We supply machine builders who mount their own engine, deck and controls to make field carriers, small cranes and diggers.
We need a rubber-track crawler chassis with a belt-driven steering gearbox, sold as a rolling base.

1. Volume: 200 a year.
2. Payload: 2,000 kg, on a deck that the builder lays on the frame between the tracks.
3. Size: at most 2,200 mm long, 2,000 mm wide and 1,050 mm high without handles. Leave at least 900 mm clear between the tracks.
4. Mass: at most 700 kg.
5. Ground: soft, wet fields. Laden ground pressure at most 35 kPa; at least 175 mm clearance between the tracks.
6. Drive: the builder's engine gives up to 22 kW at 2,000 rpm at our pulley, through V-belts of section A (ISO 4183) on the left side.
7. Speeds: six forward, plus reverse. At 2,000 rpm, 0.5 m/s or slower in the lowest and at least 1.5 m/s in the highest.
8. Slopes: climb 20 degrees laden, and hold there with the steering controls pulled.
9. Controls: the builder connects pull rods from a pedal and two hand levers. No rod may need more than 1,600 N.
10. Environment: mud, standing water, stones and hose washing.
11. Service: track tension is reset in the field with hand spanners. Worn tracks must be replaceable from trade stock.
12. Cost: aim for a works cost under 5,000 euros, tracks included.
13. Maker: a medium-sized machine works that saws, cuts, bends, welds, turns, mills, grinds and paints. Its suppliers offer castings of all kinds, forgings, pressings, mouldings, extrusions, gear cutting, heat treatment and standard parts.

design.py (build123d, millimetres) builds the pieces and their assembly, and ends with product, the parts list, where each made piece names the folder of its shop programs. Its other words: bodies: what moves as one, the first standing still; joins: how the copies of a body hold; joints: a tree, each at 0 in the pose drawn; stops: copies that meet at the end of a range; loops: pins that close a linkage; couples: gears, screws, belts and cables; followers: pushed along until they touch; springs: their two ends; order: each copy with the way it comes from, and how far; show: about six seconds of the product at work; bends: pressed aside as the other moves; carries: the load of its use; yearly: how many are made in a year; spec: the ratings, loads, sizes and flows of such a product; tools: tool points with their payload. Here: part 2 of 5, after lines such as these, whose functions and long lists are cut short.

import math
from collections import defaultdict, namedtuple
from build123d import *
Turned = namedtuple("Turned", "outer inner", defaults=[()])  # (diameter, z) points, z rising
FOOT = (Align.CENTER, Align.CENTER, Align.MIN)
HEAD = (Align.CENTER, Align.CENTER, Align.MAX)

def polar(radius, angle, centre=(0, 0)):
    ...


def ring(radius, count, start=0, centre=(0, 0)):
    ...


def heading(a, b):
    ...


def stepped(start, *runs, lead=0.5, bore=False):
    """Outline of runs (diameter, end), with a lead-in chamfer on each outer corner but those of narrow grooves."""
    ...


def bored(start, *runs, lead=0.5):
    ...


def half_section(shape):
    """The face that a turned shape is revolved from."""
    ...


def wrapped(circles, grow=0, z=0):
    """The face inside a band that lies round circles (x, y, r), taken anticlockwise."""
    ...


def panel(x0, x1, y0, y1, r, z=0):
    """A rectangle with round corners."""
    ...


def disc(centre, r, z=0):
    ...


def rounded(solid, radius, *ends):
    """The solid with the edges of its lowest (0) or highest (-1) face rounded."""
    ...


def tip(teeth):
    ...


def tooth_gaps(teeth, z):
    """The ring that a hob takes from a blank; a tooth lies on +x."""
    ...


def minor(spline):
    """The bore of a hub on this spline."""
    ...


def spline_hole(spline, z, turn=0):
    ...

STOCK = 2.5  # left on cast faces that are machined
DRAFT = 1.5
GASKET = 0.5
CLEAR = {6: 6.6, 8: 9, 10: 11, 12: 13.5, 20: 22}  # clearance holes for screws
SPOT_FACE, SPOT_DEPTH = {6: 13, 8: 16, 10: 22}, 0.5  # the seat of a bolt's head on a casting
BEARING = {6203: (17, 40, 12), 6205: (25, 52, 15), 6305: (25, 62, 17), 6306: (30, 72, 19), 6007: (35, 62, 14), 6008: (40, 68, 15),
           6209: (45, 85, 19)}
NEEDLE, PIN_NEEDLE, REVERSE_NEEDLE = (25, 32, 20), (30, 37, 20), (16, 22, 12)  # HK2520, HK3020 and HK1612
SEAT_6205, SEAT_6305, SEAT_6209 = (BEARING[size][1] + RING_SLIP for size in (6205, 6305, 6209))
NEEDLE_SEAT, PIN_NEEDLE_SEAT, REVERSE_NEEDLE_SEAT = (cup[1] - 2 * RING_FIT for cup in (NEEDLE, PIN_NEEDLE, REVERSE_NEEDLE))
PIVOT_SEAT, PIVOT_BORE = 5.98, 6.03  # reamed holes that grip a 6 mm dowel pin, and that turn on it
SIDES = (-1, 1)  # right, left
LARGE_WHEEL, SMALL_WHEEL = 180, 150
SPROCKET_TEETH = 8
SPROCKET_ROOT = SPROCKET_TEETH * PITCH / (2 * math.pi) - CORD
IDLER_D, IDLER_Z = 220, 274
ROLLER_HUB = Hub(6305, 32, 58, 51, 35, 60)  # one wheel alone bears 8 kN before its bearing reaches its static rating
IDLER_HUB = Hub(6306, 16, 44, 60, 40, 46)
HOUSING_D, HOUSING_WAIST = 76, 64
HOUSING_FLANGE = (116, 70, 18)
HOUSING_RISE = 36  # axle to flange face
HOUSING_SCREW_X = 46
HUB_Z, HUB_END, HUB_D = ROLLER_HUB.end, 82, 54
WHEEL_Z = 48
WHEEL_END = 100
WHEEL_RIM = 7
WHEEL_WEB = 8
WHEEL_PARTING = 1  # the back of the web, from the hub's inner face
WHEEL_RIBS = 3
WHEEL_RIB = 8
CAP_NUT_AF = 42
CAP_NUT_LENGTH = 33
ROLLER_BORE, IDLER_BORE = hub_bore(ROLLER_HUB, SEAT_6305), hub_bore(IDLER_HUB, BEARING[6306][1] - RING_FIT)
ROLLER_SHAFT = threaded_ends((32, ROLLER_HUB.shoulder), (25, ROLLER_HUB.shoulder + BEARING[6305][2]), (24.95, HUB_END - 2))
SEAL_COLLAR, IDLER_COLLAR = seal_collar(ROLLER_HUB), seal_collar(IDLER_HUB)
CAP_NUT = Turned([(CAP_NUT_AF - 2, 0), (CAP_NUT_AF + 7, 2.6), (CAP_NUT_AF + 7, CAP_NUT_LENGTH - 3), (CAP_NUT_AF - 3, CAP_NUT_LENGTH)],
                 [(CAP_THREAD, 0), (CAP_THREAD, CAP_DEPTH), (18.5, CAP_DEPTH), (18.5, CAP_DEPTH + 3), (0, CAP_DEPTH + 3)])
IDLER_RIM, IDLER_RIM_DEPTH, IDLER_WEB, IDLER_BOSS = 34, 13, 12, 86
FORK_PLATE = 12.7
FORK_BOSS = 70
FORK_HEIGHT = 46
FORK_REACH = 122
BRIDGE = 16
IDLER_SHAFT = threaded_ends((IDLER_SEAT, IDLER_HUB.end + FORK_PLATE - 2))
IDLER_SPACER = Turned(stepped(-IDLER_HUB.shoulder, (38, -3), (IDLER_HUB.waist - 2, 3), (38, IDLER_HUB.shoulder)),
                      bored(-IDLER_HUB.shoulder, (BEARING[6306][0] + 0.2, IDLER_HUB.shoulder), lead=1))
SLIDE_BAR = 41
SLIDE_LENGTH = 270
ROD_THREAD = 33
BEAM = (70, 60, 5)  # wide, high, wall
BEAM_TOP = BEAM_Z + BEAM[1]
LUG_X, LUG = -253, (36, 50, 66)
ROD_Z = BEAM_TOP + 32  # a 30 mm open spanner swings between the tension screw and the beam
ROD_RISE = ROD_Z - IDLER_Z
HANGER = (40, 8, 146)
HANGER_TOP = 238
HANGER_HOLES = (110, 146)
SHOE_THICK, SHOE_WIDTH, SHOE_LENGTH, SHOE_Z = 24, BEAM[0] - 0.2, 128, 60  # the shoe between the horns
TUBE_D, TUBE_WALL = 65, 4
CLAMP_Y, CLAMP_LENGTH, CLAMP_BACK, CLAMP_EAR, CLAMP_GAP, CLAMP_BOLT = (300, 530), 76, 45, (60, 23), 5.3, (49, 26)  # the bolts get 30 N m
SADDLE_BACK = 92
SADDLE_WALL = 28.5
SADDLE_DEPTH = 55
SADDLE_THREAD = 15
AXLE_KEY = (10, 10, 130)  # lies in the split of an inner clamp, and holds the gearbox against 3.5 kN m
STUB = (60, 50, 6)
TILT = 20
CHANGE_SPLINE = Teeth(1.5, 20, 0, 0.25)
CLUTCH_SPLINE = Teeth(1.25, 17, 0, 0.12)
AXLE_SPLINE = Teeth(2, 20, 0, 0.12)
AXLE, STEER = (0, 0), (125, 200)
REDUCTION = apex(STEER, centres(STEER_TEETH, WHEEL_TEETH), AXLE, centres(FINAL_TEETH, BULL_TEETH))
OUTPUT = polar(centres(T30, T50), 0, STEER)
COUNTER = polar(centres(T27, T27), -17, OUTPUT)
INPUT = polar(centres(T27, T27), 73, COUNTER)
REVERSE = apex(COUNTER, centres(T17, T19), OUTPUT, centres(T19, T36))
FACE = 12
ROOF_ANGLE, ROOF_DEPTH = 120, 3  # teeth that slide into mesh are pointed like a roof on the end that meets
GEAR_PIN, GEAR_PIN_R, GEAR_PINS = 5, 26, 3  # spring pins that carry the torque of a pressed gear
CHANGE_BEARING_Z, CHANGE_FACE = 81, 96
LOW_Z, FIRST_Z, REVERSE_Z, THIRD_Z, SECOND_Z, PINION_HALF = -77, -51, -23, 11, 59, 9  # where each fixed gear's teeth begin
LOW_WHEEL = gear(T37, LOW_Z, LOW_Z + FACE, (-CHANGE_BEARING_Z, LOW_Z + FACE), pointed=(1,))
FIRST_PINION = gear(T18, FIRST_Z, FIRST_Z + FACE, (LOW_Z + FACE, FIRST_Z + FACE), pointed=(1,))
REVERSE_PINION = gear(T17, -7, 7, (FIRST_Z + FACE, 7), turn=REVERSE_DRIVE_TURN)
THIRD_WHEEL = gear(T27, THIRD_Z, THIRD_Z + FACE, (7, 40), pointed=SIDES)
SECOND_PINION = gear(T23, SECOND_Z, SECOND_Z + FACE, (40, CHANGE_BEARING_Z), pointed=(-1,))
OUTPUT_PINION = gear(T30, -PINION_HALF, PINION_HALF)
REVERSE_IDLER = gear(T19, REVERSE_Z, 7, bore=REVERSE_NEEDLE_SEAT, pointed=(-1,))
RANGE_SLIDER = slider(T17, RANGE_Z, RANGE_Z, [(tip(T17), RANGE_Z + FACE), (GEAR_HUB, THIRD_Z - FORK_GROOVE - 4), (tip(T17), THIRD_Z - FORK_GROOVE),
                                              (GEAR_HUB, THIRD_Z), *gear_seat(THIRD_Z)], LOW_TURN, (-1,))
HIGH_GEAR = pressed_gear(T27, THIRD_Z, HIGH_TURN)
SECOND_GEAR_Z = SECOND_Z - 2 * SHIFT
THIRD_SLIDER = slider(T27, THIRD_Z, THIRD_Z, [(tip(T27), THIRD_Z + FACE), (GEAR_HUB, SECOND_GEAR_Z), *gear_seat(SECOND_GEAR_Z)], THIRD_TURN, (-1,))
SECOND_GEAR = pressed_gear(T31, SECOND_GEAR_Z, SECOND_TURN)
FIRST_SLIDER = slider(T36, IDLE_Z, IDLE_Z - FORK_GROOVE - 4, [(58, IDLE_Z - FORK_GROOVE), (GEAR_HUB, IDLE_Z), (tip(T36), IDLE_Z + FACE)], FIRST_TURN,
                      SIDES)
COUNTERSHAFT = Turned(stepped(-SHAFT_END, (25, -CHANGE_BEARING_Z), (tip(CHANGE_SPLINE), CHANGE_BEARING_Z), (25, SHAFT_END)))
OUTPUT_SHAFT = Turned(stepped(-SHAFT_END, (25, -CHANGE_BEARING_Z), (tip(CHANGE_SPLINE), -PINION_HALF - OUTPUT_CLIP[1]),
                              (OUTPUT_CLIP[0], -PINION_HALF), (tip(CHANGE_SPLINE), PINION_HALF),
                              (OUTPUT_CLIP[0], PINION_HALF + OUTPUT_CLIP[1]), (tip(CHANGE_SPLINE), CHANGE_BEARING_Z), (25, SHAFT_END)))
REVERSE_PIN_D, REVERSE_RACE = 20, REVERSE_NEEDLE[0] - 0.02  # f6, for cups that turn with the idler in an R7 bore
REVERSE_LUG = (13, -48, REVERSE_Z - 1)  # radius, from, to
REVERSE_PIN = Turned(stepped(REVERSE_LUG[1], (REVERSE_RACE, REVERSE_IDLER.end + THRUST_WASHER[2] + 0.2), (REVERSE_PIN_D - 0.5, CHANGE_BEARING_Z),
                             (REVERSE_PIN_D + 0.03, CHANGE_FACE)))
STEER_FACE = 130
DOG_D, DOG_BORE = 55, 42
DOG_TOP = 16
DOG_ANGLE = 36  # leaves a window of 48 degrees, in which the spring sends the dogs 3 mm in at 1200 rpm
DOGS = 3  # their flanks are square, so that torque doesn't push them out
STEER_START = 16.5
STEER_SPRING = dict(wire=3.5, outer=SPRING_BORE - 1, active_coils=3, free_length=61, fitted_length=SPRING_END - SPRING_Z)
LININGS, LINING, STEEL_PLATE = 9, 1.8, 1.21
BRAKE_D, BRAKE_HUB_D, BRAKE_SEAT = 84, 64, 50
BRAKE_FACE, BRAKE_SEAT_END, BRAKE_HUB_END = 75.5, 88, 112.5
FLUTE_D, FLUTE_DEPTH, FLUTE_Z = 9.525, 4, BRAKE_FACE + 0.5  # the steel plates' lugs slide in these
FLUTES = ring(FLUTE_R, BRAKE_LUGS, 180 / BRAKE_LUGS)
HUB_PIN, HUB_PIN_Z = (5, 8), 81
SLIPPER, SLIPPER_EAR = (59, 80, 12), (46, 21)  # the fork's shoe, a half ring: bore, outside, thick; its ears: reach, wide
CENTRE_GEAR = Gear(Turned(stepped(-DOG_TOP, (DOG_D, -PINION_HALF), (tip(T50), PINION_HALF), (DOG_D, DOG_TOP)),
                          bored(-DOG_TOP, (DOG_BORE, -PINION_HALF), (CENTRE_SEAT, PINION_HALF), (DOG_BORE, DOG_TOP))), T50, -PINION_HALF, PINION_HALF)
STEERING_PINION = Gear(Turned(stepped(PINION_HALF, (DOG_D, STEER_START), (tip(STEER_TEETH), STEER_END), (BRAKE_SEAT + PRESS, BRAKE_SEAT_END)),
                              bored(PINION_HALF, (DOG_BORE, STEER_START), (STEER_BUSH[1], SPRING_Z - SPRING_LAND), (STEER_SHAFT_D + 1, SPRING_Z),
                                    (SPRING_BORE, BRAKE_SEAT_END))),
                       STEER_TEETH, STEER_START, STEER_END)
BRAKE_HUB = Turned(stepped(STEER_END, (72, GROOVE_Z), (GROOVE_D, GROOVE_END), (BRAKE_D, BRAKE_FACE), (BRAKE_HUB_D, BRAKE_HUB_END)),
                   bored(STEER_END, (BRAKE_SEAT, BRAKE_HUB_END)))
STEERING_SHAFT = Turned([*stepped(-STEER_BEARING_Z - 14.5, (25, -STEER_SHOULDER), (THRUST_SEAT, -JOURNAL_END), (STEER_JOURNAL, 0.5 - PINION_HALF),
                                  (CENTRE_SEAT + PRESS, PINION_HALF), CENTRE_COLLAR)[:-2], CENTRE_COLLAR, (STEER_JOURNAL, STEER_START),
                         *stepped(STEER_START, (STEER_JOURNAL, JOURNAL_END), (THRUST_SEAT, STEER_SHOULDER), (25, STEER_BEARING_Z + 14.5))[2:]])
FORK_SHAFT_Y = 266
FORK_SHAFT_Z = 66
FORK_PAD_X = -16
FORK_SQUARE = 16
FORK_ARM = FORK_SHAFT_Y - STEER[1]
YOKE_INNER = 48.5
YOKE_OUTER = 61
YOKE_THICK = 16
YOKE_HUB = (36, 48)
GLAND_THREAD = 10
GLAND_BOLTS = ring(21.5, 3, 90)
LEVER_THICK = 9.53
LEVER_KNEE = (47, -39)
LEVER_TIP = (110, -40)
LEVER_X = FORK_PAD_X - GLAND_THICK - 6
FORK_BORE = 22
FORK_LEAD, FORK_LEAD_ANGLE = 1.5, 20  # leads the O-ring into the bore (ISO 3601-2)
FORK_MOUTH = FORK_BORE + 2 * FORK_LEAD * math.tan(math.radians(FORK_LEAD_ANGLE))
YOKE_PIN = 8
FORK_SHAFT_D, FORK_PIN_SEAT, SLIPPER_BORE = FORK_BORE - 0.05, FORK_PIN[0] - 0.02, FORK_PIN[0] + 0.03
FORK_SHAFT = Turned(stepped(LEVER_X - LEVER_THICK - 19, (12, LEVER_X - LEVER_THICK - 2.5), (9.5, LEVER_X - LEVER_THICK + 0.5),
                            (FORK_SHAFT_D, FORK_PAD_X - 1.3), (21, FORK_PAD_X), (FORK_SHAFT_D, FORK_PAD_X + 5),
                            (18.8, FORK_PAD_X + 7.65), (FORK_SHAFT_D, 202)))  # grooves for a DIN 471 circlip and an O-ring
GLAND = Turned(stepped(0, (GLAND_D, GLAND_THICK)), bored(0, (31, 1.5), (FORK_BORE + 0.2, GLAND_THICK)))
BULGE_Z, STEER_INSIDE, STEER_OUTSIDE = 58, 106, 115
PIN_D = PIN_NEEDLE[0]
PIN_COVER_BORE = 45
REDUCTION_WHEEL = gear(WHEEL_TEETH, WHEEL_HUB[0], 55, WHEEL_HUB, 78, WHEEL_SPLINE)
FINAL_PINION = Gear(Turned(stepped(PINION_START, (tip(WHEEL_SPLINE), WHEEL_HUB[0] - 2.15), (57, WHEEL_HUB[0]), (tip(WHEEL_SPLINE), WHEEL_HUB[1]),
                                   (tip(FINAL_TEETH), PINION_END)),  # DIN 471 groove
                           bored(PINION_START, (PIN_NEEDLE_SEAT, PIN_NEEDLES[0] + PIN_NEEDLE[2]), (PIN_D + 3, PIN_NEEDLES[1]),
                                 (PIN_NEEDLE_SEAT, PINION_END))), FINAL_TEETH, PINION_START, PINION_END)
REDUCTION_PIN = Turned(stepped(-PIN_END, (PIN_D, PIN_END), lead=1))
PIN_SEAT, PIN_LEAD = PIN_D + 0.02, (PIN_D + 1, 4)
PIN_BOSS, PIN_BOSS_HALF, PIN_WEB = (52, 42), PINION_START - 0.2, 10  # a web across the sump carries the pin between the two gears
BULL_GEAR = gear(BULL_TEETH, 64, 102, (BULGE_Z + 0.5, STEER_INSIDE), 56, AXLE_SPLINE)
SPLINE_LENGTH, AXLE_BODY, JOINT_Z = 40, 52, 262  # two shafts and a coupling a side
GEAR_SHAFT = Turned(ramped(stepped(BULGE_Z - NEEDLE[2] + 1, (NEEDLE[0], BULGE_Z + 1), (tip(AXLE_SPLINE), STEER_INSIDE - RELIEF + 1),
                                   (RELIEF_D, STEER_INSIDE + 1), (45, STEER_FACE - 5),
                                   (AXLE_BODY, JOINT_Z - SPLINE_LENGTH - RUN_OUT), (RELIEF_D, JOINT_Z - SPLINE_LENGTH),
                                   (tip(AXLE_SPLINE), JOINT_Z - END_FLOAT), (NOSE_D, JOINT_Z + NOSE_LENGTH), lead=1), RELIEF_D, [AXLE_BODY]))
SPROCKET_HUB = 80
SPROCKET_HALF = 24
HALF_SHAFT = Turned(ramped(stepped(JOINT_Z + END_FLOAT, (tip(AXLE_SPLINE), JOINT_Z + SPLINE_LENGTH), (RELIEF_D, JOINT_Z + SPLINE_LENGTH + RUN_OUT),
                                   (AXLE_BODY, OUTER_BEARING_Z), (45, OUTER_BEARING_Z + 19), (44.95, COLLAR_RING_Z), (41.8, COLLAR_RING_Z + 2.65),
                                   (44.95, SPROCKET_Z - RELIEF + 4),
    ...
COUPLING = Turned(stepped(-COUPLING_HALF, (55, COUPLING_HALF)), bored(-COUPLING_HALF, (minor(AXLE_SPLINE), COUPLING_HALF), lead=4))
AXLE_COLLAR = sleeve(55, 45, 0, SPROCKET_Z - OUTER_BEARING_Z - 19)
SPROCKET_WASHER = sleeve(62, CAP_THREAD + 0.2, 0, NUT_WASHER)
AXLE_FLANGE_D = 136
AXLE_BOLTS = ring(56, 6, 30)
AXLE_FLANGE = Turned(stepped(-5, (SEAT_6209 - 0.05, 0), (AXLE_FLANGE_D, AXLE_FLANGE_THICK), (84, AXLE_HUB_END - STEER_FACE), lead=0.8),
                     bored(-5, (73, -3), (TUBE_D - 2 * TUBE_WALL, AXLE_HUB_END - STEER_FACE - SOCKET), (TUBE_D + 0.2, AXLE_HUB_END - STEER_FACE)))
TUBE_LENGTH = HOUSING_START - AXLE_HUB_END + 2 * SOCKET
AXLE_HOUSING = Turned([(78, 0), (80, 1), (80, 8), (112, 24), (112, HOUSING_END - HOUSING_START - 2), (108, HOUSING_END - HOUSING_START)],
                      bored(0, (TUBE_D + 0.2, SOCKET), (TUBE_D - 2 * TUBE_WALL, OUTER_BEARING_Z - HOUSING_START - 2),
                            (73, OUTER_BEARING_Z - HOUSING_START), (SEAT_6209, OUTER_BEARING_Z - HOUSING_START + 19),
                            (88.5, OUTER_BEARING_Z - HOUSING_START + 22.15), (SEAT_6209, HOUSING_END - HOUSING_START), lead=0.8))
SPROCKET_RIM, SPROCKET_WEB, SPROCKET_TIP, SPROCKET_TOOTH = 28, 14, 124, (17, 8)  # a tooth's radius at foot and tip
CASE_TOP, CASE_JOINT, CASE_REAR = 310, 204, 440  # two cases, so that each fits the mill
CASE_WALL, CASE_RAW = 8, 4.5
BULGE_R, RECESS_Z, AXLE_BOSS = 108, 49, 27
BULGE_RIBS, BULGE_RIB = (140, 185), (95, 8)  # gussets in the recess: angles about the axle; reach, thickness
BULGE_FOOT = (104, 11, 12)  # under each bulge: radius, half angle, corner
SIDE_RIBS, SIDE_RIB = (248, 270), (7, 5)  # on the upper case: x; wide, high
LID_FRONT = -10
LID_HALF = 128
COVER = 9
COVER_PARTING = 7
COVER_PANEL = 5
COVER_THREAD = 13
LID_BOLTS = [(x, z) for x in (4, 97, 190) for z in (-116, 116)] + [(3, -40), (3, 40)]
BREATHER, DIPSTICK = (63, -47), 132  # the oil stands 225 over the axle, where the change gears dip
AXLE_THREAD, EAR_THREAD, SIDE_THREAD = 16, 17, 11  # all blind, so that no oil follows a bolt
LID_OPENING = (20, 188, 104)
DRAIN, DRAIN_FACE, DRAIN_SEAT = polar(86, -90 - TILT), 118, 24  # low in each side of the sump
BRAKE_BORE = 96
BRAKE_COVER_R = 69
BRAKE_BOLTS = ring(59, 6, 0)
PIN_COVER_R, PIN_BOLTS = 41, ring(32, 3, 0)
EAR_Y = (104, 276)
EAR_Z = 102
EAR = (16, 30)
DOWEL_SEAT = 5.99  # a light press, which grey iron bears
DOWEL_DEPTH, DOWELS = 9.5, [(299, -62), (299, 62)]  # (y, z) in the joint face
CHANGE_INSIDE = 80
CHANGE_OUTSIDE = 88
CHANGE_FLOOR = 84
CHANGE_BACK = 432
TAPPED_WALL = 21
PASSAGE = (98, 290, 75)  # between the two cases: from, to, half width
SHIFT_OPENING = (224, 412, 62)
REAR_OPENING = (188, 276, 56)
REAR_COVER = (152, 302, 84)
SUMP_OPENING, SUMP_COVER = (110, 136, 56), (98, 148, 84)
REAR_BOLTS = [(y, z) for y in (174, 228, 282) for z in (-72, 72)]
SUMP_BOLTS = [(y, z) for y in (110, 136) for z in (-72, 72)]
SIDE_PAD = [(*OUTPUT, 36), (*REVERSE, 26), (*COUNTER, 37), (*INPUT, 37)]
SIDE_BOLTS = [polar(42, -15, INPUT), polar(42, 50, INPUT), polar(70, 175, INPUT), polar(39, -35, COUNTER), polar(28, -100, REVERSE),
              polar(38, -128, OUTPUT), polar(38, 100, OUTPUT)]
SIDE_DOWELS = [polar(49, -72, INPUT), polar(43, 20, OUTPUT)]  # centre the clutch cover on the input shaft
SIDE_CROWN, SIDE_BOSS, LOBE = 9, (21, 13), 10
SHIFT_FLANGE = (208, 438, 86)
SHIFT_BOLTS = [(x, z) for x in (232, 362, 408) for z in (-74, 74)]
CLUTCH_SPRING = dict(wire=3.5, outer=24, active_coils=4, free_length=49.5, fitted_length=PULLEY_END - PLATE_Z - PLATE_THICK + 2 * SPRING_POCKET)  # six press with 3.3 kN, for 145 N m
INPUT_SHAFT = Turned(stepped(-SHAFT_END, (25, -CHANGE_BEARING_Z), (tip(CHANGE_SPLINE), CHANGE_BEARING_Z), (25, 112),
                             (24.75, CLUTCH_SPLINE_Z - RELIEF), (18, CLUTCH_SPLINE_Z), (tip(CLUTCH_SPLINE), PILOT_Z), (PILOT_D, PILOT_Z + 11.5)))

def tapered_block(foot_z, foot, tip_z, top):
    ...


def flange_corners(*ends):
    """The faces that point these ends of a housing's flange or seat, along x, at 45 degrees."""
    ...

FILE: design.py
def make_guide_hanger():
    with BuildPart() as hanger:
        Box(*HANGER, align=HEAD)
        with Locations(*[Plane.XZ.shift_origin((0, 0, z - HANGER_TOP)) for z in HANGER_HOLES]):
            Hole(CLEAR[10] / 2)
    return hanger.part


def make_screw_lug():
    with BuildPart() as lug:
        Box(*LUG, align=FOOT)
        with Locations(Plane.YZ.shift_origin((0, 0, ROD_Z - BEAM_TOP))):
            Hole(CLEAR[20] / 2)
    return lug.part


SHOE_BOLTS = [(0, z - SHOE_Z) for z in HANGER_HOLES]


def track_guide_casting():
    with BuildPart() as shoe:
        toe = SHOE_LENGTH / 2 - 14
        extrude(wrapped([(-toe, 14, 14), (toe, 14, 14), (*SHOE_BOLTS[1], 19)]), SHOE_THICK / 2, both=True, taper=DRAFT)
        extrude(wrapped([(*p, 14) for p in SHOE_BOLTS]), BEAM[0] / 2 + STOCK, both=True, taper=DRAFT)
    return shoe.part


def make_track_guide():
    with BuildPart() as shoe:
        add(track_guide_casting())
        Box(400, 400, SHOE_WIDTH, mode=Mode.INTERSECT)
        with Locations(*SHOE_BOLTS):
            Hole(CLEAR[10] / 2)
    return shoe.part


CLAMP_HOLES = [(y, z) for y in (-CLAMP_BOLT[0], CLAMP_BOLT[0]) for z in (-CLAMP_BOLT[1], CLAMP_BOLT[1])]


def axle_cap_core():
    with BuildPart() as core:
        with Locations((0, 0, CLAMP_GAP - STOCK)):
            Cylinder(TUBE_D / 2 - CLAMP_GAP, CLAMP_LENGTH + 50, rotation=(90, 0, 0))
        extrude(panel(-40, 40, -CLAMP_LENGTH / 2 - 25, CLAMP_LENGTH / 2 + 25, 4, CLAMP_GAP - STOCK), TUBE_D / 2, both=True, taper=3,
                mode=Mode.INTERSECT)
    return core.part


def axle_cap_casting():
    """The axle lies along y, and the ears stand on the split."""
    with BuildPart() as cap:
        low = CLAMP_GAP - STOCK
        extrude(panel(-CLAMP_EAR[0], CLAMP_EAR[0], -CLAMP_LENGTH / 2, CLAMP_LENGTH / 2, 8, low), CLAMP_EAR[1] + STOCK, taper=1)
        crown = Cylinder(CLAMP_BACK, CLAMP_LENGTH, rotation=(90, 0, 0), mode=Mode.PRIVATE)
        add(crown & extrude(panel(-60, 60, 0.5 - CLAMP_LENGTH / 2, CLAMP_LENGTH / 2 - 0.5, 2, low), CLAMP_BACK + 5, taper=1, mode=Mode.PRIVATE))
        add(axle_cap_core(), mode=Mode.SUBTRACT)
    return cap.part


def make_axle_cap():
    with BuildPart() as cap:
        add(axle_cap_casting())
        split(bisect_by=Plane.XY.offset(CLAMP_GAP))
        Cylinder(TUBE_D / 2, 2 * CLAMP_LENGTH, rotation=(90, 0, 0), mode=Mode.SUBTRACT)
        add(bolt_holes(CLAMP_HOLES, 10, CLAMP_GAP + CLAMP_EAR[1]), mode=Mode.SUBTRACT)
    return cap.part


SADDLE_SEAT = -CLAMP_EAR[0] - 2  # where the milled face begins


def axle_saddle_casting():
    """The axle lies along z, with y up; the stub is welded to the wall at its back."""
    top, wall, front, rim = STOCK - CLAMP_GAP, SADDLE_WALL - SADDLE_BACK, CLAMP_EAR[0], STUB[1] / 2 + 5
    with BuildPart() as saddle:
        with BuildSketch():
            Polygon((-SADDLE_BACK, rim), (-SADDLE_BACK, -rim - 4), (-45, -SADDLE_DEPTH), (22, -SADDLE_DEPTH), (front, -rim - 2), (front, top),
                    (wall, top), (wall, rim), align=None)
        extrude(amount=CLAMP_LENGTH / 2, both=True, taper=1)
        extrude(disc((0, 0), TUBE_D / 2 - STOCK - 1), CLAMP_LENGTH / 2, both=True, taper=-1, mode=Mode.SUBTRACT)
    return saddle.part


def make_axle_saddle():
    with BuildPart() as saddle:
        add(axle_saddle_casting())
        with Locations((SADDLE_SEAT, -CLAMP_GAP)):
            Box(200, 10, 2 * CLAMP_LENGTH, align=(Align.MIN, Align.MIN, Align.CENTER), mode=Mode.SUBTRACT)
        Hole(TUBE_D / 2)
        with Locations(*[facing(x, -CLAMP_GAP, z) for x, z in CLAMP_HOLES]):
            add(tapped(10, SADDLE_THREAD, 1.5), mode=Mode.SUBTRACT)
    return saddle.part


# ---------------------------------------------------------------- rollers and idlers
def turned(shape):
    with BuildPart() as piece:
        revolve(half_section(shape), Axis.Z)
    return piece.part


def bore_room(inner):
    """The face that a bore takes from a casting, run out past both ends."""
    return half_section(Turned([(inner[0][0], inner[0][1] - 2 * STOCK)] * (inner[0][0] > 0) + list(inner) + [(inner[-1][0],
            inner[-1][1] + 2 * STOCK)] * (inner[-1][0] > 0)))


NIPPLE_FLAT, NIPPLE_TURN = HOUSING_WAIST / 2 + 0.2, -45
BARREL_Z = HOUSING_FLANGE[1] / 2 + 1  # from here on the ends are turned, so that the second seat runs true to the first


def roller_housing_casting():
    """A barrel with a waist beside its screws, parted at x = 0."""
    raw, end, (long, wide, thick) = HOUSING_D + 2 * STOCK, ROLLER_HUB.half + STOCK + 0.5, HOUSING_FLANGE
    half = [(HOUSING_WAIST, ROLLER_HUB.shoulder - 16), (raw, ROLLER_HUB.shoulder - 2), (raw, end + 1)]
    with BuildPart() as flange:
        extrude(Plane.YZ * panel(HOUSING_RISE - thick - STOCK, HOUSING_RISE + STOCK + 1, -wide / 2, wide / 2, 3), long / 2, both=True, taper=1)
        for corner in flange_corners(*SIDES):
            extrude(Plane.XZ * corner, raw, both=True, mode=Mode.SUBTRACT)
    with BuildPart() as housing:
        revolve(half_section(Turned([(d, -z) for d, z in half[::-1]] + half)), Axis.Z)
        extrude(Plane.YZ * panel(-raw, raw, -end, end, 3), raw, both=True, taper=1, mode=Mode.INTERSECT)
        add(flange.part)
        Cylinder(ROLLER_HUB.waist / 2 - STOCK, 3 * end, mode=Mode.SUBTRACT)
    return housing.part


def make_roller_housing():
    with BuildPart() as housing:
        add(roller_housing_casting())
        with Locations((0, HOUSING_RISE, 0)):
            Box(200, 200, 200, align=(Align.CENTER, Align.MAX, Align.CENTER), mode=Mode.INTERSECT)
        revolve(half_section(Turned(stepped(-ROLLER_HUB.half, (HOUSING_D, -BARREL_Z), (200, BARREL_Z), (HOUSING_D, ROLLER_HUB.half)))), Axis.Z,
                mode=Mode.INTERSECT)
        revolve(bore_room(ROLLER_BORE), Axis.Z, mode=Mode.SUBTRACT)
        with Locations(*[Plane((x, HOUSING_RISE - HOUSING_FLANGE[2], 0), z_dir=(0, -1, 0)) for x in (-HOUSING_SCREW_X, HOUSING_SCREW_X)]):
            Hole(CLEAR[12] / 2)
            Cylinder(10, 10, align=FOOT, mode=Mode.SUBTRACT)  # spot faces
        with Locations(Plane((*polar(NIPPLE_FLAT, NIPPLE_TURN), 0), z_dir=(*polar(1, NIPPLE_TURN), 0))):
            Cylinder(3, 24, mode=Mode.SUBTRACT)
    return housing.part


def road_wheel_casting(d):
    """A dish with a hub and three ribs; z = 0 is the hub's inner face."""
    back, hub, rim, web = WHEEL_Z - HUB_Z, HUB_END - HUB_Z + STOCK, WHEEL_END - HUB_Z + STOCK, WHEEL_PARTING + WHEEL_WEB
    inside, raw = d - 2 * WHEEL_RIM, d + 2 * STOCK
    with BuildPart() as wheel:
        revolve(half_section(Turned([(HUB_D, -STOCK), (HUB_D + 6, WHEEL_PARTING), (inside - 8, WHEEL_PARTING), (inside - 2, WHEEL_PARTING - 3),
                                     (inside, back), (raw + 1, back), (raw + 2, WHEEL_PARTING), (raw, rim), (inside, rim), (inside - 3, web + 3),
                                     (inside - 9, web), (HUB_D + 12, web), (HUB_D + 2, web + 5), (HUB_D, hub)], [(0, -STOCK), (0, hub)])), Axis.Z)
        with BuildSketch(Plane.XZ):
            Polygon((HUB_D / 2 - 3, web - 1), (inside / 2 + 1, web - 1), (inside / 2 + 1, rim - 14), (HUB_D / 2 - 3, hub - 6), align=None)
        blade = extrude(amount=WHEEL_RIB, both=True, mode=Mode.PRIVATE) & tapered_block(web - 1, (2 * d, WHEEL_RIB + 1), rim, (2 * d, WHEEL_RIB - 2))
        with PolarLocations(0, WHEEL_RIBS):
            add(blade)
    return wheel.part


def road_wheel_outline(d):
    return Turned([(d, WHEEL_Z - HUB_Z), (d, WHEEL_END - HUB_Z - 1), (d - 2, WHEEL_END - HUB_Z)], bored(0, (25, HUB_END - HUB_Z)))


def road_wheel(d):
    with BuildPart() as wheel:
        add(road_wheel_casting(d))
        revolve(half_section(Turned(road_wheel_outline(d).outer)), Axis.Z, mode=Mode.INTERSECT)
        revolve(bore_room(road_wheel_outline(d).inner), Axis.Z, mode=Mode.SUBTRACT)
        Cylinder(HUB_D / 2 + 4, 20, align=HEAD, mode=Mode.SUBTRACT)
        with Locations((0, 0, HUB_END - HUB_Z)):
            Cylinder(HUB_D / 2 + 4, 20, align=FOOT, mode=Mode.SUBTRACT)
    return wheel.part


def make_large_wheel():
    return road_wheel(LARGE_WHEEL)


def make_small_wheel():
    return road_wheel(SMALL_WHEEL)


def make_roller_shaft():
    return turned(ROLLER_SHAFT)


def make_seal_collar():
    return turned(SEAL_COLLAR)


def make_cap_nut():
    with BuildPart() as nut:
        with BuildSketch():
            RegularPolygon(CAP_NUT_AF / 2, 6, major_radius=False)
        extrude(amount=CAP_NUT_LENGTH)
        revolve(half_section(CAP_NUT), Axis.Z, mode=Mode.INTERSECT)
    return nut.part


def webbed_wheel(outside, rim, depth, web, hub_d, hub):
    """Half section of a wheel that is cast parted through its middle."""
    half = [(hub_d, hub), (hub_d + 3, web / 2 + 5), (hub_d + 13, web / 2), (outside - 2 * depth - 10, web / 2),
            (outside - 2 * depth - 2, web / 2 + 4), (outside - 2 * depth, rim / 2), (outside - 1, rim / 2)]
    return half_section(Turned([(d, -z) for d, z in half] + [(outside, 0)] + half[::-1]))


def idler_casting():
    with BuildPart() as idler:
        revolve(webbed_wheel(IDLER_D + 2 * STOCK + 1, IDLER_RIM, IDLER_RIM_DEPTH + STOCK, IDLER_WEB, IDLER_BOSS, IDLER_HUB.half + STOCK), Axis.Z)
        Cylinder(IDLER_HUB.waist / 2 - STOCK, 3 * IDLER_HUB.half, mode=Mode.SUBTRACT)
    return idler.part


def make_idler():
    with BuildPart() as idler:
        add(idler_casting())
        Cylinder(IDLER_D / 2, 2 * IDLER_HUB.half, mode=Mode.INTERSECT)
        revolve(bore_room(IDLER_BORE), Axis.Z, mode=Mode.SUBTRACT)
    return idler.part


def make_idler_shaft():
    return turned(IDLER_SHAFT)


def make_idler_spacer():
    return turned(IDLER_SPACER)


def make_idler_collar():
    return turned(IDLER_COLLAR)


def make_fork_arm():
    with BuildPart() as arm:
        with BuildSketch():
            Circle(FORK_BOSS / 2)
            Rectangle(FORK_REACH + BRIDGE - 6, FORK_HEIGHT, align=(Align.MIN, Align.CENTER))
            Circle(BEARING[6306][0] / 2 + 0.15, mode=Mode.SUBTRACT)
        extrude(amount=FORK_PLATE)
    return arm.part


def make_fork_bridge():
    with BuildPart() as bridge:
        Box(BRIDGE, 2 * IDLER_HUB.end, FORK_HEIGHT + 2, align=(Align.MIN, Align.CENTER, Align.CENTER))
    return bridge.part


def make_slide_bar():
    with BuildPart() as bar:
        extrude(panel(-SLIDE_BAR / 2, SLIDE_BAR / 2, -SLIDE_BAR / 2, SLIDE_BAR / 2, 3), SLIDE_LENGTH)
        with Locations((0, ROD_RISE, SLIDE_LENGTH)):
            add(tapped(20, ROD_THREAD, 2.5), mode=Mode.SUBTRACT)
    return bar.part


def tap_drill_depth(deep, pitch):
    return deep + 2 * pitch


def tapped(d, deep, pitch, point=0.3):
    """The room of a blind tapped hole under z = 0, with its drill's point."""
    core, end = d - pitch, tap_drill_depth(deep, pitch)
    return Solid.revolve(half_section(Turned([(0, -end - point * core), (core, -end), (core, -deep), (d, -deep), (d, 0)], [(0, 0)])), 360, Axis.Z)


def drilled(d, deep):
    return Solid.revolve(half_section(Turned([(0, -deep - 0.3 * d), (d, -deep), (d, 0)], [(0, 0)])), 360, Axis.Z)


def bolt_holes(points, d, skin=COVER):
    """The rooms of clearance holes from z = 0 up, each with a spot face in the cast skin at that height."""
    seat = skin - SPOT_DEPTH
    hole = Solid.revolve(half_section(Turned([(CLEAR[d], -1), (CLEAR[d], seat), (SPOT_FACE[d], seat), (SPOT_FACE[d], skin + STOCK)])), 360, Axis.Z)
    return [Pos(*p) * hole for p in points]


# ---------------------------------------------------------------- axle
def make_axle_flange():
    with BuildPart() as flange:
        revolve(half_section(AXLE_FLANGE), Axis.Z)
        with Locations(*AXLE_BOLTS):
            Hole(CLEAR[10] / 2)
    return flange.part


def make_axle_tube():
    with BuildPart() as tube:
        Cylinder(TUBE_D / 2, TUBE_LENGTH, align=FOOT)
        Hole(TUBE_D / 2 - TUBE_WALL)
    return tube.part


def make_axle_key():
    with BuildPart() as key:
        Box(*AXLE_KEY, align=FOOT)
    return key.part


def make_axle_housing():
    return turned(AXLE_HOUSING)


def spline_runs(shaft, spline):
    """From and to of each length of a shaft that carries this spline."""
    runs = []
    for (d0, z0), (d1, z1) in zip(shaft.outer, shaft.outer[1:]):
        if d0 == d1 == tip(spline) and z1 - z0 > 15:
            runs.append([z0 - 1, z1 + 1])
    return [runs[0][:1] + runs[-1][1:]] if spline == CHANGE_SPLINE else runs


def splined_shaft(shaft, *splines):
    with BuildPart() as piece:
        revolve(half_section(shaft), Axis.Z)
        for spline in splines:
            for start, end in spline_runs(shaft, spline):
                extrude(tooth_gaps(spline, start), end - start, dir=(0, 0, 1), mode=Mode.SUBTRACT)
    return piece.part


def make_gear_shaft():
    return splined_shaft(GEAR_SHAFT, AXLE_SPLINE)


def make_half_shaft():
    return splined_shaft(HALF_SHAFT, AXLE_SPLINE)


def make_coupling():
    with BuildPart() as coupling:
        revolve(half_section(COUPLING), Axis.Z)
        extrude(spline_hole(AXLE_SPLINE, 0), 2 * SPLINE_LENGTH, both=True, mode=Mode.SUBTRACT)
    return coupling.part


def make_axle_collar():
    return turned(AXLE_COLLAR)


def make_sprocket_washer():
    return turned(SPROCKET_WASHER)


SPROCKET_BORE = bored(-SPROCKET_HALF, (minor(AXLE_SPLINE), SPROCKET_HALF))


def sprocket_casting():
    with BuildPart() as sprocket:
        revolve(webbed_wheel(2 * SPROCKET_ROOT, SPROCKET_RIM, 16, SPROCKET_WEB, SPROCKET_HUB, SPROCKET_HALF + STOCK), Axis.Z)
        foot, top = SPROCKET_TOOTH
        tooth = extrude(wrapped([(SPROCKET_ROOT - 5, 0, foot - 1), (SPROCKET_TIP - top, 0, top)]), SPROCKET_RIM / 2 - 1, both=True, taper=DRAFT,
                        mode=Mode.PRIVATE)
        with PolarLocations(0, SPROCKET_TEETH):
            add(tooth)
    return sprocket.part


def make_sprocket():
    with BuildPart() as sprocket:
        add(sprocket_casting())
        Cylinder(2 * SPROCKET_TIP, 2 * SPROCKET_HALF, mode=Mode.INTERSECT)
        revolve(bore_room(SPROCKET_BORE), Axis.Z, mode=Mode.SUBTRACT)
        extrude(spline_hole(AXLE_SPLINE, 0), 2 * SPROCKET_HALF, both=True, mode=Mode.SUBTRACT)
    return sprocket.part


# ---------------------------------------------------------------- gears and their shafts
def roof_stroke(teeth):
    """The radii between which the pointing cutter runs along each gap."""
    return tip(teeth) / 2 + 7, teeth.module * teeth.count / 2 - 2


def roof_cut(teeth):
    """What the cutter takes under z = 0 from a gap that lies on +x."""
    (outer, inner), half = roof_stroke(teeth), ROOF_DEPTH * math.tan(math.radians(ROOF_ANGLE / 2))
    with BuildPart() as cut:
        extrude(Face(Wire.make_polygon([(inner, -half, 0), (inner, half, 0), (inner, 0, -ROOF_DEPTH)])), outer - inner, dir=(1, 0, 0))
        revolve(Face(Wire.make_polygon([(inner, 0, 0), (inner, half, 0), (inner, 0, -ROOF_DEPTH)])), Axis((inner, 0, 0), (0, 0, 1)), 180)
    return cut.part


def cut_gear(g):
    with BuildPart() as piece:
        revolve(half_section(g.blank), Axis.Z)
        extrude(tooth_gaps(g.teeth, g.start), g.end - g.start, dir=(0, 0, 1), mode=Mode.SUBTRACT)
        for side in g.pointed:
            end = Plane((0, 0, g.end if side > 0 else g.start), x_dir=(1, 0, 0), z_dir=(0, 0, side))
            with Locations(end), PolarLocations(0, g.teeth.count, 180 / g.teeth.count):
                add(roof_cut(g.teeth), mode=Mode.SUBTRACT)
        if g.spline:
            extrude(spline_hole(g.spline, 0, -g.turn), 2 * STEER_FACE, both=True, mode=Mode.SUBTRACT)
    return piece.part


def pin_circle(g):
    return ring(GEAR_PIN_R, GEAR_PINS, -g.turn)


def pinned_gear(g, start):
    with BuildPart() as piece:
        add(cut_gear(g))
        with Locations(*[(*p, start) for p in pin_circle(g)]):
            Cylinder(GEAR_PIN / 2, FACE, align=FOOT, mode=Mode.SUBTRACT)
    return piece.part


def dog_gap(z, inner, outer, inset=0):
    """Corners, at the height z, of the gap about +x between two dogs."""
    half = 180 / DOGS - DOG_ANGLE / 2
    return [(*polar(inset, side * (half - 90), polar(r, side * half)), z) for side, r in ((-1, inner), (-1, outer), (1, outer), (1, inner))]


def dog_gaps(floor, way):
    """What is milled away between the dogs; a dog lies on +x."""
    gap = Solid.extrude(Face(Wire.make_polygon(dog_gap(floor, 10, DOG_D))), (0, 0, way * DOG_TOP / 2))
    return [Rot(0, 0, 360 * (k + 0.5) / DOGS) * gap for k in range(DOGS)]


def make_low_wheel():
    return cut_gear(LOW_WHEEL)


def make_first_pinion():
    return cut_gear(FIRST_PINION)


def make_reverse_pinion():
    return cut_gear(REVERSE_PINION)


def make_third_wheel():
    return cut_gear(THIRD_WHEEL)


def make_second_pinion():
    return cut_gear(SECOND_PINION)


def make_output_pinion():
    return cut_gear(OUTPUT_PINION)


def make_reverse_idler():
    return cut_gear(REVERSE_IDLER)


def make_range_slider():
    return pinned_gear(RANGE_SLIDER, THIRD_Z)


def make_high_gear():
    return pinned_gear(HIGH_GEAR, THIRD_Z)


def make_third_slider():
    return pinned_gear(THIRD_SLIDER, SECOND_GEAR_Z)


def make_second_gear():
    return pinned_gear(SECOND_GEAR, SECOND_GEAR_Z)


def make_first_slider():
    return cut_gear(FIRST_SLIDER)


def make_reduction_wheel():
    return cut_gear(REDUCTION_WHEEL)


def make_final_pinion():
    return cut_gear(FINAL_PINION)


def make_bull_gear():
    return cut_gear(BULL_GEAR)


def make_centre_gear():
    with BuildPart() as wheel:
        add(cut_gear(CENTRE_GEAR))
        for side in SIDES:
            add(dog_gaps(side * PINION_HALF, side), mode=Mode.SUBTRACT)
    return wheel.part


def make_steering_pinion():
    with BuildPart() as pinion:
        add(cut_gear(STEERING_PINION))
        add(dog_gaps(STEER_START, -1), mode=Mode.SUBTRACT)
        with Locations((0, 0, HUB_PIN_Z)):
            Cylinder(HUB_PIN[0] / 2, BRAKE_D, rotation=(0, 90, 0), mode=Mode.SUBTRACT)
    return pinion.part


def make_input_shaft():
    return splined_shaft(INPUT_SHAFT, CHANGE_SPLINE, CLUTCH_SPLINE)


def make_countershaft():
    return splined_shaft(COUNTERSHAFT, CHANGE_SPLINE)


def make_output_shaft():
    return splined_shaft(OUTPUT_SHAFT, CHANGE_SPLINE)


def make_reverse_pin():
    return turned(REVERSE_PIN)

def make_steering_shaft():
    return turned(STEERING_SHAFT)


def make_brake_hub():
    with BuildPart() as hub:
        revolve(half_section(BRAKE_HUB), Axis.Z)
        with Locations(*[(*p, FLUTE_Z) for p in FLUTES]):
            Cylinder(FLUTE_D / 2, BRAKE_HUB_END - FLUTE_Z, align=FOOT, mode=Mode.SUBTRACT)
        with Locations((0, 0, HUB_PIN_Z)):
            Cylinder(HUB_PIN[0] / 2, BRAKE_D, rotation=(0, 90, 0), mode=Mode.SUBTRACT)
    return hub.part


def make_brake_plate():
    with BuildPart() as plate:
        with BuildSketch():
            Circle(BRAKE_D / 2)
            Circle(BRAKE_HUB_D / 2 + 0.2, mode=Mode.SUBTRACT)
            with Locations(*FLUTES):
                Circle(FLUTE_D / 2 - 0.2)
        extrude(amount=STEEL_PLATE)
    return plate.part


def make_reduction_pin():
    return turned(REDUCTION_PIN)


def coil(spring):
    with BuildPart() as tube:
        Cylinder(spring["outer"] / 2, spring["fitted_length"], align=FOOT)
        Hole(spring["outer"] / 2 - spring["wire"])
    return tube.part


def make_steering_spring():
    return coil(STEER_SPRING)


def make_clutch_spring():
    return coil(CLUTCH_SPRING)


# ---------------------------------------------------------------- steering forks and levers
def steering_fork_casting():
    """A yoke under a hub; the fork shaft lies along x."""
    with BuildPart() as fork:
        eye = (YOKE_INNER + YOKE_OUTER) / 2
        extrude(wrapped([(-eye, -FORK_ARM - 6, 6), (eye, -FORK_ARM - 6, 6), (eye - 16, -36, 22), (0, -12, 21), (16 - eye, -36, 22)]),
                YOKE_THICK / 2, both=True, taper=DRAFT)
        for way in SIDES:
            extrude(Plane.XY.offset(way * YOKE_THICK) * wrapped([(0, -FORK_ARM - 40, YOKE_INNER + 0.4), (0, -FORK_ARM, YOKE_INNER + 0.4)]),
                    YOKE_THICK, dir=(0, 0, -way), taper=DRAFT, mode=Mode.SUBTRACT)
        hub = Cylinder(YOKE_HUB[0] / 2, 2 * YOKE_HUB[1], rotation=(0, 90, 0), mode=Mode.PRIVATE)
        add(hub & extrude(panel(-YOKE_HUB[1] / 2, YOKE_HUB[1] / 2, -30, 30, 2), YOKE_HUB[0], both=True, taper=DRAFT, mode=Mode.PRIVATE))
    return fork.part


def make_steering_fork():
    with BuildPart() as fork:
        add(steering_fork_casting())
        Cylinder(FORK_BORE / 2, 2 * YOKE_OUTER, rotation=(0, 90, 0), mode=Mode.SUBTRACT)
        Cylinder(YOKE_PIN / 2, YOKE_HUB[0] + 40, rotation=(90, 0, 0), mode=Mode.SUBTRACT)
        with Locations((0, -FORK_ARM)):
            Cylinder(FORK_PIN_SEAT / 2, 3 * YOKE_OUTER, rotation=(0, 90, 0), mode=Mode.SUBTRACT)
    return fork.part


def fork_shoe_casting():
    (bore, outside, thick), (reach, wide) = SLIPPER, SLIPPER_EAR
    with BuildPart() as shoe:
        with BuildSketch():
            Circle(outside / 2)
            split(bisect_by=Plane.XZ, keep=Keep.BOTTOM)
            Rectangle(2 * reach, wide)
            add(wrapped([(0, -wide, bore / 2), (0, 0, bore / 2)]), mode=Mode.SUBTRACT)
        extrude(amount=thick / 2 + STOCK, both=True, taper=DRAFT)
    return shoe.part


def make_fork_shoe():
    with BuildPart() as shoe:
        add(fork_shoe_casting())
        Box(200, 200, SLIPPER[2], mode=Mode.INTERSECT)
        Cylinder(SLIPPER_BORE / 2, 3 * SLIPPER_EAR[0], rotation=(0, 90, 0), mode=Mode.SUBTRACT)
    return shoe.part


def make_fork_shaft():
    with BuildPart() as shaft:
        revolve(half_section(FORK_SHAFT), Axis.Z)
        with BuildSketch(Plane.XY.offset(LEVER_X)):
            Circle(FORK_BORE)
            Rectangle(FORK_SQUARE, FORK_SQUARE, mode=Mode.SUBTRACT)
        extrude(amount=-LEVER_THICK, mode=Mode.SUBTRACT)
        with Locations((0, 0, STEER[0])):
            Cylinder(YOKE_PIN / 2, 2 * FORK_BORE, rotation=(90, 0, 0), mode=Mode.SUBTRACT)
    return shaft.part


def make_shaft_gland():
    with BuildPart() as gland:
        revolve(half_section(GLAND), Axis.Z)
        with Locations(*GLAND_BOLTS):
            Hole(CLEAR[6] / 2)
    return gland.part


def make_steering_lever():
    with BuildPart() as lever:
        with BuildSketch():
            add(wrapped([(0, 0, 19), (*LEVER_KNEE, 11)]))
            add(wrapped([(*LEVER_KNEE, 11), (*LEVER_TIP, 11)]))
            Rectangle(FORK_SQUARE + 0.2, FORK_SQUARE + 0.2, mode=Mode.SUBTRACT)
            with Locations(LEVER_TIP, polar(20, heading(LEVER_TIP, LEVER_KNEE), LEVER_TIP)):
                Circle(4.5, mode=Mode.SUBTRACT)
        extrude(amount=LEVER_THICK / 2, both=True)
    return lever.part


# ---------------------------------------------------------------- cases
def facing(x=0, y=0, z=0, way=(0, 1, 0)):
    """A plane on a face that looks along x or y of the gearbox."""
    return Plane((x, y, z), x_dir=(0, 1, 0) if way[0] else (1, 0, 0), z_dir=way)


def at_shaft(centre, points):
    return [(centre[0] + x, centre[1] + y) for x, y in points]


STEER_PADS = [(AXLE, AXLE_FLANGE_D / 2 + 2), (REDUCTION, PIN_COVER_R + 2), (STEER, BRAKE_COVER_R + 2)]
STEER_BORES = [(AXLE, SEAT_6209), (REDUCTION, PIN_COVER_BORE), (STEER, BRAKE_BORE)]
BOSS_FACE = STEER_FACE - GASKET
TAIL_BORE = 25.4 * 7 / 8  # steadies the far end of a fork shaft


BULGE = [(*AXLE, BULGE_R), (130, 75, 68), (*REDUCTION, BULGE_R - 4)]


def steering_case_body():
    """The outside of the lower case as it is cast, parted at z = 0."""
    back, top = CASE_JOINT + CASE_RAW, CASE_TOP + CASE_RAW
    with BuildPart() as body:
        trunk = extrude(wrapped([(*REDUCTION, BULGE_R), (back - 72, 75, 72), (back - 12, top - 14, 12), (17, top - 14, 12)]), STEER_OUTSIDE,
                        both=True, taper=1, mode=Mode.PRIVATE)
        add(rounded(trunk, 8, 0, -1))
        bulge = extrude(wrapped(BULGE, z=RECESS_Z), STEER_OUTSIDE - RECESS_Z, taper=1, mode=Mode.PRIVATE)
        bulge = rounded(bulge, 8, -1)
        add([bulge, bulge.mirror(Plane.XY)])
        extrude(disc(AXLE, AXLE_BOSS), BULGE_Z, both=True)
        for side in SIDES:
            with BuildSketch(*[Plane.XZ.rotated((0, 0, a)) for a in BULGE_RIBS]):
                corners = [(AXLE_BOSS - 2, 8), (BULGE_RIB[0], RECESS_Z + 1), (AXLE_BOSS - 2, RECESS_Z + 1)]
                Polygon(*[(r, side * z) for r, z in corners[::side]], align=None)
            extrude(amount=BULGE_RIB[1] / 2, both=True)
            foot = wrapped([(*polar(BULGE_FOOT[0], end * BULGE_FOOT[1] - 90 - TILT), BULGE_FOOT[2]) for end in SIDES], z=side * RECESS_Z)
            extrude(foot, STEER_INSIDE - RECESS_Z, dir=(0, 0, side), taper=1)
        extrude(panel(LID_FRONT - 1, back + 0.3, CASE_TOP - 22, top, 4), LID_HALF, both=True, taper=1)
        extrude(panel(FORK_PAD_X - STOCK - 1.5, 20, FORK_SHAFT_Y - 32, FORK_SHAFT_Y + 30, 5), FORK_SHAFT_Z + 31, both=True, taper=1)
        for side in SIDES:
            for centre, r in STEER_PADS:
                extrude(disc(centre, r + 0.6, side * (STEER_OUTSIDE - 2)), BOSS_FACE + STOCK - STEER_OUTSIDE + 2, dir=(0, 0, side), taper=2)
            extrude(disc(DRAIN, 17, side * (STEER_OUTSIDE - 2)), DRAIN_FACE - STEER_OUTSIDE + 3.5, dir=(0, 0, side), taper=2)
    return body.part


def steering_case_core():
    """The room inside, with its prints through the lid, the passage and the bores."""
    inside, back, top = BULGE_R - CASE_WALL, CASE_JOINT - 14, CASE_TOP - 18
    with BuildPart() as core:
        extrude(wrapped([(*REDUCTION, inside), (back - 60, 78, 60), (back - 10, top - 10, 10), (24, top - 10, 10)]), STEER_INSIDE, both=True, taper=1)
        for side in SIDES:
            extrude(wrapped([(*AXLE, inside), (126, 77, 57), (*REDUCTION, inside - 4)], z=side * BULGE_Z), STEER_INSIDE - BULGE_Z, dir=(0, 0, side),
                    taper=1)
        extrude(disc(AXLE, AXLE_BOSS), BULGE_Z + STOCK, both=True, mode=Mode.SUBTRACT)
        web = wrapped([(*REDUCTION, PIN_BOSS[1] / 2), (-30, 90, 5), (-30, -30, 5), (back + 20, -30, 5), (back + 20, 45, 5)])
        extrude(web, PIN_WEB / 2, both=True, mode=Mode.SUBTRACT)
        with Locations(REDUCTION):
            add(turned(Turned([(PIN_BOSS[1], -PIN_BOSS_HALF - STOCK), (PIN_BOSS[0], 0), (PIN_BOSS[1], PIN_BOSS_HALF + STOCK)])), mode=Mode.SUBTRACT)
            Cylinder(PIN_D / 2 - STOCK, 2 * BULGE_Z)
        extrude(panel(*LID_OPENING[:2], top - 20, CASE_TOP + 35, 4), LID_OPENING[2], both=True, taper=1)
        extrude(panel(back - 20, CASE_JOINT + 35, PASSAGE[0], FORK_SHAFT_Y - 16, 4), PASSAGE[2], both=True, taper=1)
        extrude(panel(back - 20, CASE_JOINT + 35, PASSAGE[0] + 10, PASSAGE[1], 4), FORK_SHAFT_Z - 18, both=True, taper=1)
        for side in SIDES:
            for centre, d in STEER_BORES:
                extrude(disc(centre, d / 2 - STOCK, side * (STEER_INSIDE - 1)), 50, dir=(0, 0, side), taper=1)
            for y in EAR_Y:  # bosses for the upper case's bolts
                extrude(panel(back - 13, back + 6, y - 12, y + 18, 4, side * (EAR_Z - 12)), 20, dir=(0, 0, side), taper=-1, mode=Mode.SUBTRACT)
    return core.part


def make_steering_case():
    with BuildPart() as case:
        add(steering_case_body())
        add(steering_case_core(), mode=Mode.SUBTRACT)
        with Locations((CASE_JOINT, CASE_TOP, 0)):
            Box(600, 600, 2 * BOSS_FACE, align=(Align.MAX, Align.MAX, Align.CENTER), mode=Mode.INTERSECT)
        with Locations((FORK_PAD_X, FORK_SHAFT_Y, 0)):
            Box(20, 80, 2 * LID_HALF, align=(Align.MAX, Align.CENTER, Align.CENTER), mode=Mode.SUBTRACT)
        for side in SIDES:
            for centre, d in STEER_BORES:
                extrude(disc(centre, d / 2, side * (STEER_INSIDE - 1)), 30, dir=(0, 0, side), mode=Mode.SUBTRACT)
            with Locations(Plane((*REDUCTION, side * PIN_BOSS_HALF), z_dir=(0, 0, side))):
                Cylinder(PIN_BOSS[1] / 2 + 1, 2 * STOCK, align=FOOT, mode=Mode.SUBTRACT)
                CounterBoreHole(PIN_SEAT / 2, PIN_LEAD[0] / 2, PIN_LEAD[1], depth=PIN_BOSS_HALF + 1)
            extrude(disc(AXLE, AXLE_BOSS + 4, side * BULGE_Z), 10, dir=(0, 0, side), mode=Mode.SUBTRACT)
            extrude(disc(AXLE, NEEDLE_SEAT / 2, side * BULGE_Z), NEEDLE[2], dir=(0, 0, -side), mode=Mode.SUBTRACT)
            with Locations(Plane((*DRAIN, side * (DRAIN_FACE + 2)), z_dir=(0, 0, side))):
                CounterBoreHole(8, DRAIN_SEAT / 2, 2, depth=20)
            for centre, bolts, hole in ((AXLE, AXLE_BOLTS, tapped(10, AXLE_THREAD, 1.5)), (REDUCTION, PIN_BOLTS, tapped(8, COVER_THREAD, 1.25)),
                                        (STEER, BRAKE_BOLTS, tapped(8, COVER_THREAD, 1.25))):
                with Locations(*[Plane((*p, side * BOSS_FACE), z_dir=(0, 0, side)) for p in at_shaft(centre, bolts)]):
                    add(hole, mode=Mode.SUBTRACT)
            with Locations(facing(FORK_PAD_X, FORK_SHAFT_Y, side * FORK_SHAFT_Z, (-1, 0, 0))):
                Cylinder(FORK_BORE / 2, CASE_JOINT, mode=Mode.SUBTRACT)
                Cone(FORK_BORE / 2, FORK_MOUTH / 2, FORK_LEAD, align=HEAD, mode=Mode.SUBTRACT)
                with Locations(*GLAND_BOLTS):
                    add(tapped(6, GLAND_THREAD, 1), mode=Mode.SUBTRACT)
            with Locations(facing(CASE_JOINT, FORK_SHAFT_Y, side * FORK_SHAFT_Z, (1, 0, 0))):
                Cylinder(TAIL_BORE / 2, 60, mode=Mode.SUBTRACT)
            with Locations(*[facing(CASE_JOINT, y, side * EAR_Z, (1, 0, 0)) for y in EAR_Y]):
                add(tapped(10, EAR_THREAD, 1.5), mode=Mode.SUBTRACT)
        with Locations(*[facing(CASE_JOINT, y, z, (1, 0, 0)) for y, z in DOWELS]):
            add(drilled(PIVOT_BORE, DOWEL_DEPTH), mode=Mode.SUBTRACT)
        with Locations(*[facing(x, CASE_TOP, z) for x, z in LID_BOLTS]):
            add(tapped(8, COVER_THREAD, 1.25), mode=Mode.SUBTRACT)
    return case.part


CHANGE_BORES = [(centre, SEAT_6205) for centre in (INPUT, COUNTER, OUTPUT)]
PAD_FACE = CHANGE_FACE - GASKET


def change_case_body():
    """The outside of the upper case as it is cast, parted at z = 0."""
    front, top = CASE_JOINT - CASE_RAW, CASE_TOP + CASE_RAW
    with BuildPart() as body:
        trunk = extrude(wrapped([(front + 8, CHANGE_FLOOR + 8, 8), (CHANGE_BACK - 14, CHANGE_FLOOR + 14, 14), (CHANGE_BACK - 8, top - 8, 8),
                                 (front + 8, top - 8, 8)]), CHANGE_OUTSIDE, both=True, taper=1, mode=Mode.PRIVATE)
        add(rounded(trunk, 5, 0, -1))
        extrude(panel(CHANGE_BACK - 12, CASE_REAR + CASE_RAW, SUMP_COVER[0] - 3, top - 0.5, 4), CHANGE_OUTSIDE - 1, both=True, taper=1)
        for y in EAR_Y:
            extrude(panel(front + 0.3, CASE_JOINT + EAR[0] + 3.5, y - EAR[1] / 2 - 2, y + EAR[1] / 2 + 2, 3), EAR_Z + 13, both=True, taper=1)
        for side in SIDES:
            rise = PAD_FACE + STOCK - CHANGE_OUTSIDE + 2
            extrude(wrapped(SIDE_PAD, 2, side * (CHANGE_OUTSIDE - 2)), rise, dir=(0, 0, side), taper=2)
            for x in SIDE_RIBS:
                extrude(panel(x - SIDE_RIB[0] / 2, x + SIDE_RIB[0] / 2, OUTPUT[1], CASE_TOP - 6, 3, side * CHANGE_OUTSIDE), SIDE_RIB[1],
                        dir=(0, 0, side), taper=10)
            for p in SIDE_BOLTS:
                extrude(disc(p, LOBE + 1, side * (CHANGE_OUTSIDE - 2)), rise, dir=(0, 0, side), taper=2)
    return body.part


def change_case_core():
    top = CASE_TOP - TAPPED_WALL
    with BuildPart() as core:
        extrude(panel(CASE_JOINT + 14, CASE_REAR - TAPPED_WALL, CHANGE_FLOOR + CASE_WALL + 1, top, 8), CHANGE_INSIDE, both=True, taper=1)
        extrude(panel(*SHIFT_OPENING[:2], top - 20, CASE_TOP + 35, 4), SHIFT_OPENING[2], both=True, taper=1)
        extrude(panel(CASE_JOINT - 35, CASE_JOINT + 34, PASSAGE[0], PASSAGE[1] - 2, 4), PASSAGE[2], both=True, taper=1)
        for low, high, half in (REAR_OPENING, SUMP_OPENING):
            extrude(panel(CASE_REAR - 38, CASE_REAR + 35, low, high, 4), half, both=True, taper=1)
        r, start, end = REVERSE_LUG
        extrude(wrapped([(*REVERSE, r), (REVERSE[0], CHANGE_FLOOR - 12, r + 8)], z=start), end - start, mode=Mode.SUBTRACT)
        for side in SIDES:
            for centre, d in CHANGE_BORES:
                extrude(disc(centre, d / 2 - STOCK, side * (CHANGE_INSIDE - 1)), 42, dir=(0, 0, side), taper=1)
    return core.part


def make_change_case():
    with BuildPart() as case:
        add(change_case_body())
        add(change_case_core(), mode=Mode.SUBTRACT)
        with Locations((CASE_JOINT, CASE_TOP, 0)):
            Box(CASE_REAR - CASE_JOINT, 400, 400, align=(Align.MIN, Align.MAX, Align.CENTER), mode=Mode.INTERSECT)
        for side in SIDES:
            extrude(wrapped(SIDE_PAD, 3, side * PAD_FACE), 10, dir=(0, 0, side), mode=Mode.SUBTRACT)
            for p in SIDE_BOLTS:
                extrude(disc(p, LOBE + 2, side * PAD_FACE), 10, dir=(0, 0, side), mode=Mode.SUBTRACT)
            with Locations(*[facing(CASE_JOINT + EAR[0], y, side * EAR_Z, (1, 0, 0)) for y in EAR_Y]):
                Cylinder(CLEAR[10] / 2, 3 * EAR[0], mode=Mode.SUBTRACT)
            with Locations(*[(CASE_JOINT + EAR[0], y, side * (CHANGE_OUTSIDE + 16)) for y in EAR_Y]):
                Box(10, EAR[1] + 8, 30, align=(Align.MIN, Align.CENTER, Align.CENTER), mode=Mode.SUBTRACT)  # seats of the bolts
        extrude(disc(REVERSE, REVERSE_PIN_D / 2, PAD_FACE), -20, mode=Mode.SUBTRACT)
        extrude(disc(REVERSE, REVERSE_NEEDLE[0] / 2), REVERSE_LUG[1] - 1, mode=Mode.SUBTRACT)
        for side in SIDES:
            for centre, d in CHANGE_BORES:
                extrude(disc(centre, d / 2, side * (CHANGE_INSIDE - 2)), 21, dir=(0, 0, side), mode=Mode.SUBTRACT)
            with Locations(*[Plane((*p, side * PAD_FACE), z_dir=(0, 0, side)) for p in SIDE_BOLTS]):
                add(tapped(8, SIDE_THREAD, 1.25, point=0), mode=Mode.SUBTRACT)
        with Locations(*[facing(CASE_JOINT, y, z, (-1, 0, 0)) for y, z in DOWELS], *[(*p, PAD_FACE) for p in SIDE_DOWELS]):
            add(drilled(DOWEL_SEAT, DOWEL_DEPTH), mode=Mode.SUBTRACT)
        with Locations(*[facing(x, CASE_TOP, z) for x, z in SHIFT_BOLTS], *[facing(CASE_REAR, y, z, (1, 0, 0)) for y, z in REAR_BOLTS + SUMP_BOLTS]):
            add(tapped(8, COVER_THREAD, 1.25), mode=Mode.SUBTRACT)
    return case.part


# ---------------------------------------------------------------- covers: each lies on its face, z = 0
LID_OUTLINE = (LID_FRONT, CASE_JOINT - 1, -LID_HALF, LID_HALF, 8)
LID_HOLES = [(x, -z) for x, z in LID_BOLTS]
BREATHER_AT, BREATHER_SEAT = (BREATHER[0], -BREATHER[1]), COVER + 9
REAR_OUTLINE, SUMP_OUTLINE = ((low, high, -half, half, 8) for low, high, half in (REAR_COVER, SUMP_COVER))
SHIFT_OUTLINE = (*SHIFT_FLANGE[:2], -SHIFT_FLANGE[2], SHIFT_FLANGE[2], 8)
DECK = CASE_TOP + GASKET


def cover_plate(faces):
    """A cast plate of these faces, which lie on its parting; its outer edge is bevelled."""
    with BuildPart() as plate:
        for face in faces:
            extrude(face, COVER_PARTING + STOCK, dir=(0, 0, -1), taper=DRAFT)
            extrude(face, COVER - COVER_PARTING, dir=(0, 0, 1), taper=25)
    return plate.part


def panelled_cover(outline, apron=0):
    """A plate with a raised, hollowed middle."""
    x0, x1, y0, y1 = outline[0] + apron, *outline[1:4]
    with BuildPart() as cover:
        add(cover_plate([panel(*outline, COVER_PARTING)]))
        add(rounded(extrude(panel(x0 + 26, x1 - 26, y0 + 26, y1 - 26, 8, COVER), COVER_PANEL, taper=15, mode=Mode.PRIVATE), 4, -1))
        extrude(panel(x0 + 34, x1 - 34, y0 + 34, y1 - 34, 8, -STOCK), STOCK + 6, taper=15, mode=Mode.SUBTRACT)
    return cover.part


def lid_casting():
    with BuildPart() as lid:
        add(panelled_cover(LID_OUTLINE))
        extrude(disc(BREATHER_AT, 16, COVER), BREATHER_SEAT - COVER + STOCK, taper=5)
    return lid.part


def make_lid():
    with BuildPart() as lid:
        add(lid_casting())
        Box(600, 600, BREATHER_SEAT, align=FOOT, mode=Mode.INTERSECT)
        add(bolt_holes(LID_HOLES, 8), mode=Mode.SUBTRACT)
        with Locations(BREATHER_AT):
            Hole(8)
    return lid.part
